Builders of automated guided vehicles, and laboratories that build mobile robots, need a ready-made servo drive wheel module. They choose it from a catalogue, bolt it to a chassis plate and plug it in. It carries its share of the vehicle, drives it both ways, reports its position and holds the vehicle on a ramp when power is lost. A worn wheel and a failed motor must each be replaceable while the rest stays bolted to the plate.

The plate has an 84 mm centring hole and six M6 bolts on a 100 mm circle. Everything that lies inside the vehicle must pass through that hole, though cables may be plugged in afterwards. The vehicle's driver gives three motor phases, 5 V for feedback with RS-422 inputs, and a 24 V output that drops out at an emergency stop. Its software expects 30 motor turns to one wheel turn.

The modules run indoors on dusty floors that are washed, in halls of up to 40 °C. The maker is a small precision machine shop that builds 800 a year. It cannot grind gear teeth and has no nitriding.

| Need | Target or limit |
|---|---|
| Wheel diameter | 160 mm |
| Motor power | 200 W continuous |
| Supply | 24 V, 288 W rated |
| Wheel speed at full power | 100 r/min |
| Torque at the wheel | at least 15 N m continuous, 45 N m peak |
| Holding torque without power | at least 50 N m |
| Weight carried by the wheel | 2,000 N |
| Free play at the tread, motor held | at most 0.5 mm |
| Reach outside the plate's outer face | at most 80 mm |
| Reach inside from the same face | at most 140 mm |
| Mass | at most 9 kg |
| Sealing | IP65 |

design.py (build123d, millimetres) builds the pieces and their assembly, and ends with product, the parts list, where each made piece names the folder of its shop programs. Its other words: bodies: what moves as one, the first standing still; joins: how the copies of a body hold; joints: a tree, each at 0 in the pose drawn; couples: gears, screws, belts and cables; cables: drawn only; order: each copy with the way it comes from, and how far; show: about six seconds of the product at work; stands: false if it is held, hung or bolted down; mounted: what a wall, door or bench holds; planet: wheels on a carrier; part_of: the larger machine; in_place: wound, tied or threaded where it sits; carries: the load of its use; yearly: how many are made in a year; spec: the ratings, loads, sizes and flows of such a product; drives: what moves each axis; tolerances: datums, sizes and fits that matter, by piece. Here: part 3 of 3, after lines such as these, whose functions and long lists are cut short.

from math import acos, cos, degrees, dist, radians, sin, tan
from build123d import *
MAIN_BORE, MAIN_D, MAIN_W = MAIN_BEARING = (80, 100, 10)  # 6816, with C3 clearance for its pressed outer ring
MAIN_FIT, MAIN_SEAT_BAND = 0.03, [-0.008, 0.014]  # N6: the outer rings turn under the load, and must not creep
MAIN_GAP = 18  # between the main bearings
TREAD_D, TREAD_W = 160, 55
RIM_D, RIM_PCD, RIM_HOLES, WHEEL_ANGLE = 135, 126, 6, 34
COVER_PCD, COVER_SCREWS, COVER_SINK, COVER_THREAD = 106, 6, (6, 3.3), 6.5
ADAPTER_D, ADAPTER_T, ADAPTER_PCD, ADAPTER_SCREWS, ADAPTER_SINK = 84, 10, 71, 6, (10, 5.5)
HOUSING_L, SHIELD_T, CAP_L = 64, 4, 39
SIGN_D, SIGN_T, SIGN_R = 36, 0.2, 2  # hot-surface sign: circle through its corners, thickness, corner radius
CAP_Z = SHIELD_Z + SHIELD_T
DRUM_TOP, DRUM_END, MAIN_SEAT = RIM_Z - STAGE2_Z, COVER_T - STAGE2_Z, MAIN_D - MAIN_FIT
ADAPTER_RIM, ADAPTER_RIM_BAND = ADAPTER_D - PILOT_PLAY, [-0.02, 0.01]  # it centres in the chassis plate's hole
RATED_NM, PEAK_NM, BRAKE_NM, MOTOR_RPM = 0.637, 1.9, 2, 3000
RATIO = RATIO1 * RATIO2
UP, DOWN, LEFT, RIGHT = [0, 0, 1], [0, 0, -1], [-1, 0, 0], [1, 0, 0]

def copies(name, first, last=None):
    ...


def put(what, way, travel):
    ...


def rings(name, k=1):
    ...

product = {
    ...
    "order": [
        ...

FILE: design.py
        {"group": "adapter", "steps": [
            put("Adapter-1", UP, 10),
            put("Adapter O-ring-1", DOWN, 20),
            put("Cushion O-ring-1", UP, 25),
            put("Pilot O-ring-1", UP, 10)]},
        put("@adapter", UP, 30),
        put(copies("Adapter screw", ADAPTER_SCREWS), UP, 25),
        {"group": "armature", "steps": [
            put("Motor shaft-1", UP, 10),
            put("Rotor-1", UP, 85),
            put(rings("Front bearing"), DOWN, 50),  # both bearings are pressed on by their inner rings
            put(rings("Rear bearing"), UP, 40),
            put("Wave washer-1", UP, 35)]},
        {"group": "flange", "steps": [
            put("Motor flange-1", UP, 10),
            put("Shaft seal-1", UP, 20),
            put("Motor O-ring-1", UP, 10),
            put("@armature", UP, 50)]},  # the front bearing slides into its seat
        {"group": "shield", "steps": [
            put("Rear shield-1", UP, 10),
            put("Motor O-ring-2", DOWN, 20),
            put("Motor O-ring-3", UP, 8),
            put(["Brake-1", "Brake disc-1"], UP, 30),  # its plug is passed through the shield first
            put(copies("Brake screw", 3), UP, 30)]},
        {"group": "encoder", "steps": [put("Encoder board-1", UP, 10), put("Board header-1", DOWN, 8)]},
        {"group": "cap", "steps": [
            put("Rear cap-1", UP, 10),
            put("Hot sign-1", UP, 10),
            put("Encoder gasket-1", LEFT, 10),
            put("Encoder socket-1", LEFT, 10),  # its ribbon and the board's plug are passed through the window first
            put(copies("Encoder socket screw", 2), LEFT, 15)]},
        {"group": "clamp", "steps": [put("Clamp collar-1", UP, 10), put("Clamp screw-1", RIGHT, 25)]},
        {"group": "input", "steps": [
            put("Input shaft-1", UP, 10),
            put(rings("Input bearing"), UP, 25),
            put("Input circlip-1", UP, 20),
            put("@clamp", UP, 15)]},
        {"group": "motor", "steps": [
            put("Stator housing-1", UP, 10),
            put("Stator-1", DOWN, 55),
            put("Power gasket-1", LEFT, 10),
            put("Power socket-1", LEFT, 10),
            put(copies("Power socket screw", 2), LEFT, 15),
            # Both plugs go in through the open rear of the housing, the second with the shield held over it
            {"put": ["Winding plug-1"], "path": [[20, 0, 0], [0, 0, 20]]},
            {"put": ["Brake plug-1"], "path": [[20, 0, 0], [0, 0, 20]]},
            put("@shield", UP, 25),
            put(copies("Housing screw", 5, 8), UP, 20),
            put("@flange", DOWN, 105),  # the shaft is turned until its flat enters the brake's hub
            put(copies("Housing screw", 4), DOWN, 20),
            put("Brake circlip-1", UP, 12),
            put("Magnet holder-1", UP, 12),
            put("Encoder magnet-1", UP, 8),
            put(copies("Board spacer", 3), UP, 12),
            put("@encoder", UP, 12),
            put(copies("Board screw", 3), UP, 12),  # the zero is then set through the pads on the board's upper face
            put("Board plug-1", LEFT, 20),  # latched by a finger, with the cap held over the board
            put("@cap", UP, 45),  # the ribbon is creased beforehand, and folds onto the board's upper face
            put(copies("Cap screw", 4), UP, 55),
            put("@input", DOWN, 35)]},  # pushed home; the clamp screw is then tightened in the open
        # The input bearing enters its seat and centres the pinion; the ring is rocked until the teeth, in view from below, mesh
        put("@motor", UP, 80),
        put(copies("Motor screw", 4), UP, 130),
        {"group": "cover", "steps": [put("Outer cover-1", UP, 10), put("Cover O-ring-1", UP, 10)]},
        put("@cover", DOWN, 15),  # the gears are greased for life before it goes on
        put(copies("Cover screw", COVER_SCREWS), DOWN, 15),
        {"group": "tyre", "steps": [put("Wheel hub-1", UP, 10), {"put": ["Tread-1"], "in_place": "poured"}]},
        put("@tyre", DOWN, 65),
        put(copies("Wheel screw", RIM_HOLES), DOWN, 60),
        # The plugs go on last, after the motor has passed through the chassis plate
        {"group": "power plug", "steps": [put("Power plug-1", UP, 10), put("Power plug seal-1", RIGHT, 8)]},
        put("@power plug", LEFT, 12),
        put("Encoder plug-1", LEFT, 12),
        put(copies("Encoder plug screw", 2) + copies("Power plug screw", 2), LEFT, 18),
    ],
    "tolerances": {"Output ring": {"general": "ISO 2768-mK", "features": [
        {"at": [MAIN_SEAT / 2, 0, side * (MAIN_GAP + MAIN_W) / 2], "size": MAIN_SEAT_BAND, "position": 0.02} for side in (-1, 1)]},
        "Adapter": {"general": "ISO 2768-mK", "features": [
            {"at": [ADAPTER_RIM / 2, 0, ADAPTER_T / 2], "size": ADAPTER_RIM_BAND, "position": 0.05}]}},
    "show": [{"move": {"wheel": 720}, "seconds": 3}, {"move": {"wheel": 0}, "seconds": 3}],
    "spec": {
        "size": [TREAD_D, TREAD_D, CAP_Z + CAP_L + SIGN_T],
        "grams": 8000,
        "volts": 24, "watts": 288, "ip": 65,  # 24 V x 12 A; for 200 W at its shaft the hot motor loses about 60 W
        "mates": [["Frame-1", "PCD 100"]],
        "loads": [{"joint": "wheel", "newton_metres": BRAKE_NM * RATIO}],  # a stop on the brake, which outdoes the motor's peak
    },
}
